**Hand-over after the visit to the tooling dealer**

The dealer supplies toolrooms and small repair shops. They want a plain dead centre, with no bearings, to hold work true in lathes, grinders and dividing heads. Their customers' rotating centres run out too much for finishing work. Volume is 10,000 a year.

**It must fit**
- Morse 2 sockets to DIN 228 / ISO 296, without tang: 17.780 mm at the gauge plane, taper 1 in 20.020 on diameter, 64 mm from that plane to the inner end, taper carried on 5 mm outside.
- 60° centre holes to DIN 332 form A, from 1 × 2.12 to 6.3 × 13.2 mm (pilot × mouth).
- Ejection by a knock-out bar or tailstock screw, 10 mm across or more.

**What the users need**
- Work up to 250 kg between two centres, with light cuts and up to 1,500 N of tailstock thrust, in centre holes of 3.15 × 6.7 mm and larger.
- Run-out at the working end of 0.01 mm at most.
- Work turning on it at up to 500 rpm, greased, while it stands still.
- Ten regrinds on an ordinary toolroom wheel, each taking 0.1 mm off the worn face, with no loss of wear life.
- No more than 35 mm standing out of the socket, because it comes off the length between centres.
- The work's end face at least 15 mm clear of the socket's mouth, for tool and wheel access, even with the largest centre hole and after the ten regrinds.
- Users line up the tailstock by bringing two centres end to end by eye, so the end must show the axis.

It will see water-based coolant, swarf and months in a drawer.

**Price:** the dealer pays €12, so our factory cost has to stay under €7.

We are a machine-tool accessory maker. We have milling, grinding, gear cutting, sheet metal, turning and heat treatment in house, and regular suppliers for castings, forgings, carbide, bearings, springs, plating and mouldings.

The designer's answer:

## What the loads come to

Work of 250 kg, with its weight midway, puts 250 × 9.81 / 2 = 1,226 N on each centre. I size for 325 kg, which gives 1,600 N and leaves about 370 N for the cut. For thrust I take 2,000 N against the 1,500 N asked.

A side load on a 60° cone also tries to push the work off the point: 1,600 × tan 30° = 924 N. The tailstock thrust must exceed that, and the rated thrust does.

The Morse taper fixes the shank. What remains open is the wearing end, how far it stands out, how the shank's inner end survives ejection, and how the two cones come out on one axis.

## A point that can lose 1 mm and stay hard

Ten regrinds of 0.1 mm take 1 mm off the flank. That settles the construction.

| Option | Against the brief | Verdict |
|---|---|---|
| Low-carbon steel, 0.8 mm hardened case | Case gone at the eighth regrind | Rejected |
| Steel body with brazed carbide point | Must be over 13.2 mm across to carry the largest hole; needs a diamond wheel; adds a bought part and a brazing step under a €7 ceiling | Rejected |
| High-speed steel throughout | Stands more heat, but is much dearer steel for the whole shank | Rejected on cost |
| Bearing steel 100Cr6, hardened right through | Same hardness at every regrind, ordinary wheel, one piece | Chosen |

The target is 58 to 62 HRC. The body is 14 to 18 mm across, which this steel hardens through in oil.

## How far it stands out

The largest hole has a 13.2 mm mouth, so its edge sits 6.6 / tan 30° = 11.4 mm back from the tip. Ten regrinds shorten the point by 10 × 0.1 / sin 30° = 2 mm. With 15 mm of clearance, the centre must stand out at least 28.4 mm. I choose 30 mm, for an overall length of 94 mm.

The taper ends 5 mm outside the gauge plane at 18.03 mm diameter. I carry that diameter on as a parallel band 9.4 mm long, then a 15.6 mm cone. The band gives reach, and stock for regrinding.

A head of 25 mm would need roughly 26 mm bar in place of 19 mm, or 1.9 times the steel. It would gain nothing, since 18.03 mm already covers the 13.2 mm hole.

The cone runs to a sharp tip. An end blunted to under 1 mm across would carry the work equally well, because the tip stands free in the pilot hole, but it would not show the axis when two centres are brought together.

## Is 18 mm strong enough?

With the work bearing at the mouth of a 6.7 mm hole, the load stands 5.8 mm from the tip and 24.2 mm from the gauge plane. Bending there is 1,600 × 24.2 / 552 mm³ = 70 MPa.

Once the point beds over the whole countersink, the load's centre moves to about 4.45 mm from the tip. The worst section is then at the hole's mouth, where the cone is 6.7 mm across: 1,600 × 1.35 / 29.5 mm³ ≈ 73 MPa. Thrust adds 2,000 / 35.3 mm² = 57 MPa, so about 130 MPa in all. The hardened steel yields above 1,500 MPa. Strength does not set the diameter; the taper and the centre holes do.

## Holding and letting go

The taper's half angle is 1.43°, with a tangent of 0.025. Dry steel friction is at least 0.10, so the shank locks itself and more thrust tightens it. A drawbar thread would add an operation and take away most of the face that the knock-out bar strikes.

At 2,000 N thrust and friction 0.1, the taper holds 0.1 × 2,000 / (0.025 + 0.1) × 8.1 mm ≈ 13 N·m. In the largest hole, the greased point drags with at most 0.1 × 2,000 / sin 30° × 6.6 mm = 2.6 N·m, so the shank does not spin in its socket.

At the same friction of 0.1, ejection takes about 0.6 of the seating thrust, or 1,200 N. Repeated blows raise burrs, and a taper carried right to the end would jam them against the socket. I therefore relieve the last 3.5 mm:

- The tail is 14 mm across and clears the socket's cone by at least 0.29 mm a side.
- Its edge has a 1.5 mm radius, leaving a flat striking ring from 6.7 to 11 mm diameter.
- A 45° lead-in rises to the taper, with a 0.5 mm radius in the inside corner against quench cracks.

The tail is left as hardened. It fits nothing, and the relief gives the grinding wheel room to run out.

## Getting both cones on one axis

The tail face carries a 60° centre hole with a 6.7 mm mouth, a 3.15 mm pilot and 7 mm total depth. The shank is ground between this hole and a female centre on the point. Hardening leaves scale and ovality in the hole, so it is lapped first. Our lap needs a bore of 3 mm or more, which rules out a 2 mm pilot.

The order of grinding matters. If the point were finished first, any error in the female centre would remain between point and taper. I finish the taper first, then seat it in a Morse 2 socket and grind the flank and tip in that one holding.

## Making 10,000 a year

A 97 mm length of 19 mm bar, parting cut included, weighs about 216 g. The finished piece weighs 142 g. Forging could save at most the 74 g between them and would still need turning all over, so bar wins.

| Piece | Material | Process | What it asks of the shape |
|---|---|---|---|
| Centre | Bearing steel 100Cr6 | Turn the shank end from bar | Head under a stock bar size; centre hole to support the overhang |
| | | Turn the point end in soft jaws | One straight cone; a small land at the tip, later ground away |
| | | Harden in oil, temper at 180 °C | Even section, a radius in the shoulder's corner, 0.15 to 0.2 mm a side left for grinding |
| | | Lap the centre hole | Pilot of 3 mm or more |
| | | Grind a clean seat on the point, then the shank, then finish the point | Relieved tail; taper as datum |
| | | Inspect and oil | No plating on the fits |

Nothing is bought in except bar and the cap for the point, which isn't in the model yet.

## From the box to the lathe

There is no factory assembly: the oiled centre is capped, wrapped and boxed. The user wipes the shank and socket dry, pushes the centre in sharply with the cap still on, then takes the cap off and checks the point with an indicator. Then the dog goes on the work, grease goes on the point if it stands still, and the quill is advanced and locked.

## Check against the brief

| Target | Verdict |
|---|---|
| Morse 2 shank | Met: 17.780 mm at 64 mm from the tail face, 1 in 20.02, 5 mm carried on outside |
| Centre holes from 1 × 2.12 mm up to 13.2 mm | Met: the sharp tip enters the 1 mm pilot, and the cone is 18.03 mm at its base |
| 250 kg and 1,500 N | Met: about 130 MPa at the worst section, at the higher design loads, against a yield above 1,500 MPa |
| Stands out 35 mm at most | Met: 30 mm |
| Work face 15 mm clear | Met: 18.6 mm new, 16.6 mm after ten regrinds, largest hole |
| Ten regrinds | Met: 10 × 0.1 = 1 mm off the flank, in steel hard right through |
| End shows the axis | Met: sharp tip |
| Ejection by 10 mm bar | Met: the bar lands on the flat ring |
| Run-out 0.01 mm | To be tested: the limit set for manufacture is 0.005 mm, out to the tip |
| 500 rpm, greased | Not shown: the point takes up to 52 W in a 6.7 mm hole and twice that in the largest; its temperature has to be worked out, then tested |
| Coolant and storage | To be tested: protection is only an oil film |
| Cost under €7 | Not costed, cap included, and must be before release; served by one steel piece, plain bar, no carbide and no plating |

These weak spots are still open:

- **Heat at the point.** At 1,500 N thrust and 500 rpm in a 6.7 mm hole, friction of 0.1 makes 1.0 N·m × 52 rad/s ≈ 52 W, and about twice that in the largest hole. A dry point can pass the 180 °C temper and soften. If the sum for a greased one comes near that too, the point must be of high-speed steel or carbide.
- **No spring.** Work lengthens as it warms, so the user must ease the quill and add grease, which the instructions have to say.
- **Seat position.** An error of 0.01 mm in taper diameter moves the seat by 0.2 mm along the axis. The 1.6 mm to spare on the work's clearance allows nearly 0.08 mm, shank and socket together, so the drawing needs a limit within that.
- **Thin knock-out rods.** Anything under 6.7 mm enters the centre hole and can damage its seat, so the centre needs a note with it asking for 10 mm or more.
- **The sharp tip.** It can cut a hand, so the centre should come out of the machine when idle. It is no blunter in a drawer, so each centre is to come with a moulded push-on cap that covers the point whenever it is not in use, at the price of one bought part. The cap is soft polyethylene, with a 17.8 mm bore that grips 7 mm of the 18.03 mm band; ten regrinds still leave 7.4 mm of band. A 60° seat inside stops it on the flank, with a hollow beyond, so the tip does not press on the plastic. Before the centre is knocked out, the user lets the point cool, wipes and oils it, and puts the cap back on: a hot point would melt the plastic, and a wet one could rust under it. The cap has still to be modelled. At work it is off, and the bare tip can still cut, so the instructions have to warn of it: a blunted tip would not show the axis.

design.py (build123d, millimetres) builds the pieces and their assembly, and ends with product, the parts list, where each made piece names the folder of its shop programs. Its other words: bodies: what moves as one, the first standing still; order: each copy with the way it comes from, and how far; stands: false if it is held, hung or bolted down; mounted: what a wall, door or bench holds; part_of: the larger machine; yearly: how many are made in a year; spec: the ratings, loads, sizes and flows of such a product.

FILE: design.py
from math import radians, tan

from build123d import *


# Shank: Morse taper 2 without tang, DIN 228 / ISO 296
GAUGE_D = 17.78
TAPER = 1 / 20.02  # on the diameter
SHANK_L = 64  # tail face to gauge plane
TAPER_OUT = 5  # the taper goes on outside the socket, up to the parallel band

# Head: a parallel band and a 60 degree point for DIN 332 centre holes, ground out to a sharp tip
LENGTH = 94
POINT_ANGLE = 60

# Relieved tail: left as hardened, it takes the knock-out blow and keeps burrs off the socket
TAIL_D = 14
TAIL_L = 3.5
TAIL_EDGE_R = 1.5
SHOULDER_ANGLE = 45  # lead-in of the taper
SHOULDER_R = 0.5  # against quench cracks

# Centre hole for turning and grinding, DIN 332 A 3.15 x 6.7, wide enough for the lap
PILOT_D = 3.15
PILOT_DEPTH = 7
MOUTH_D = 6.7
SINK_ANGLE = 60
DRILL_ANGLE = 118

# Limits: the taper is round within 0.003 and blues over 80% of an MT2 ring gauge;
# the point runs true to it within 0.005, right out to the tip.

# Rating
SIDE_LOAD = 1600  # N, half the weight of a 325 kg workpiece
THRUST = 2000  # N, from the tailstock screw
SEAT_D = 6.7  # mouth of the work's centre hole, DIN 332 A 3.15 x 6.7


def taper_d(z):
    """Diameter of the Morse taper at z from the tail face."""
    return GAUGE_D + (z - SHANK_L) * TAPER


def cone_l(d, angle):
    """Length over which a cone of this included angle widens by d."""
    return d / 2 / tan(radians(angle / 2))


SMALL_D = taper_d(TAIL_L)
SHOULDER_Z = TAIL_L - cone_l(SMALL_D - TAIL_D, 2 * SHOULDER_ANGLE)
BAND_Z = SHANK_L + TAPER_OUT
HEAD_D = taper_d(BAND_Z)
POINT_Z = LENGTH - cone_l(HEAD_D, POINT_ANGLE)
SINK_Z = cone_l(MOUTH_D - PILOT_D, SINK_ANGLE)


def make_centre():
    """One piece of through-hardened steel: tail face at z = 0, point towards +z."""
    with BuildPart() as centre:
        with BuildSketch(Plane.XZ) as section:  # tail, taper, band and point
            Polygon(
                (0, 0),
                (TAIL_D / 2, 0),
                (TAIL_D / 2, SHOULDER_Z),
                (SMALL_D / 2, TAIL_L),
                (HEAD_D / 2, BAND_Z),
                (HEAD_D / 2, POINT_Z),
                (0, LENGTH),
                align=None,
            )
            fillet(section.vertices().sort_by_distance((TAIL_D / 2, SHOULDER_Z))[0], SHOULDER_R)
            fillet(section.vertices().sort_by_distance((TAIL_D / 2, 0))[0], TAIL_EDGE_R)
        revolve(axis=Axis.Z)

        with BuildSketch(Plane.XZ):  # centre hole
            Polygon(
                (0, 0),
                (MOUTH_D / 2, 0),
                (PILOT_D / 2, SINK_Z),
                (PILOT_D / 2, PILOT_DEPTH - cone_l(PILOT_D, DRILL_ANGLE)),
                (0, PILOT_DEPTH),
                align=None,
            )
        revolve(axis=Axis.Z, mode=Mode.SUBTRACT)
    return centre.part


# The centre lies along x with its tip at x = 0.
AXIS_Z = HEAD_D / 2
GAUGE_AT = [LENGTH - SHANK_L, 0, AXIS_Z]
WORK_AT = [cone_l(SEAT_D, POINT_ANGLE), 0, AXIS_Z]

if __name__ == "__main__":
    assembly = Compound(children=[
        Location((LENGTH, 0, AXIS_Z), (0, -90, 0)) * make_centre(),  # Centre-1
    ])

product = {
    "name": "MT2 dead centre",
    "yearly": 10000,
    # One finish for the piece: the tail keeps its dark skin from hardening
    "pieces": {"Centre": {"folder": "centre", "material": "bearing steel 100Cr6", "finish": "bright ground steel"}},
    "bodies": {"centre": ["Centre-1"]},
    "order": [{"put": ["Centre-1"]}],
    "part_of": "lathe",
    "stands": False,
    "mounted": ["Centre-1"],  # wedged by its taper in the spindle or the tailstock quill
    "spec": {
        "size": [LENGTH, HEAD_D, HEAD_D],
        "grams": 142,
        "mates": [["Centre-1", "MT2 shank", GAUGE_AT, [1, 0, 0]]],
        # Both loads stand on the axis; the work bears on a ring of the cone's flank
        "loads": [
            {"on": "Centre-1", "newtons": SIDE_LOAD, "way": [0, 0, -1], "at": WORK_AT},
            {"on": "Centre-1", "newtons": THRUST, "way": [1, 0, 0], "at": WORK_AT},
        ],
    },
}
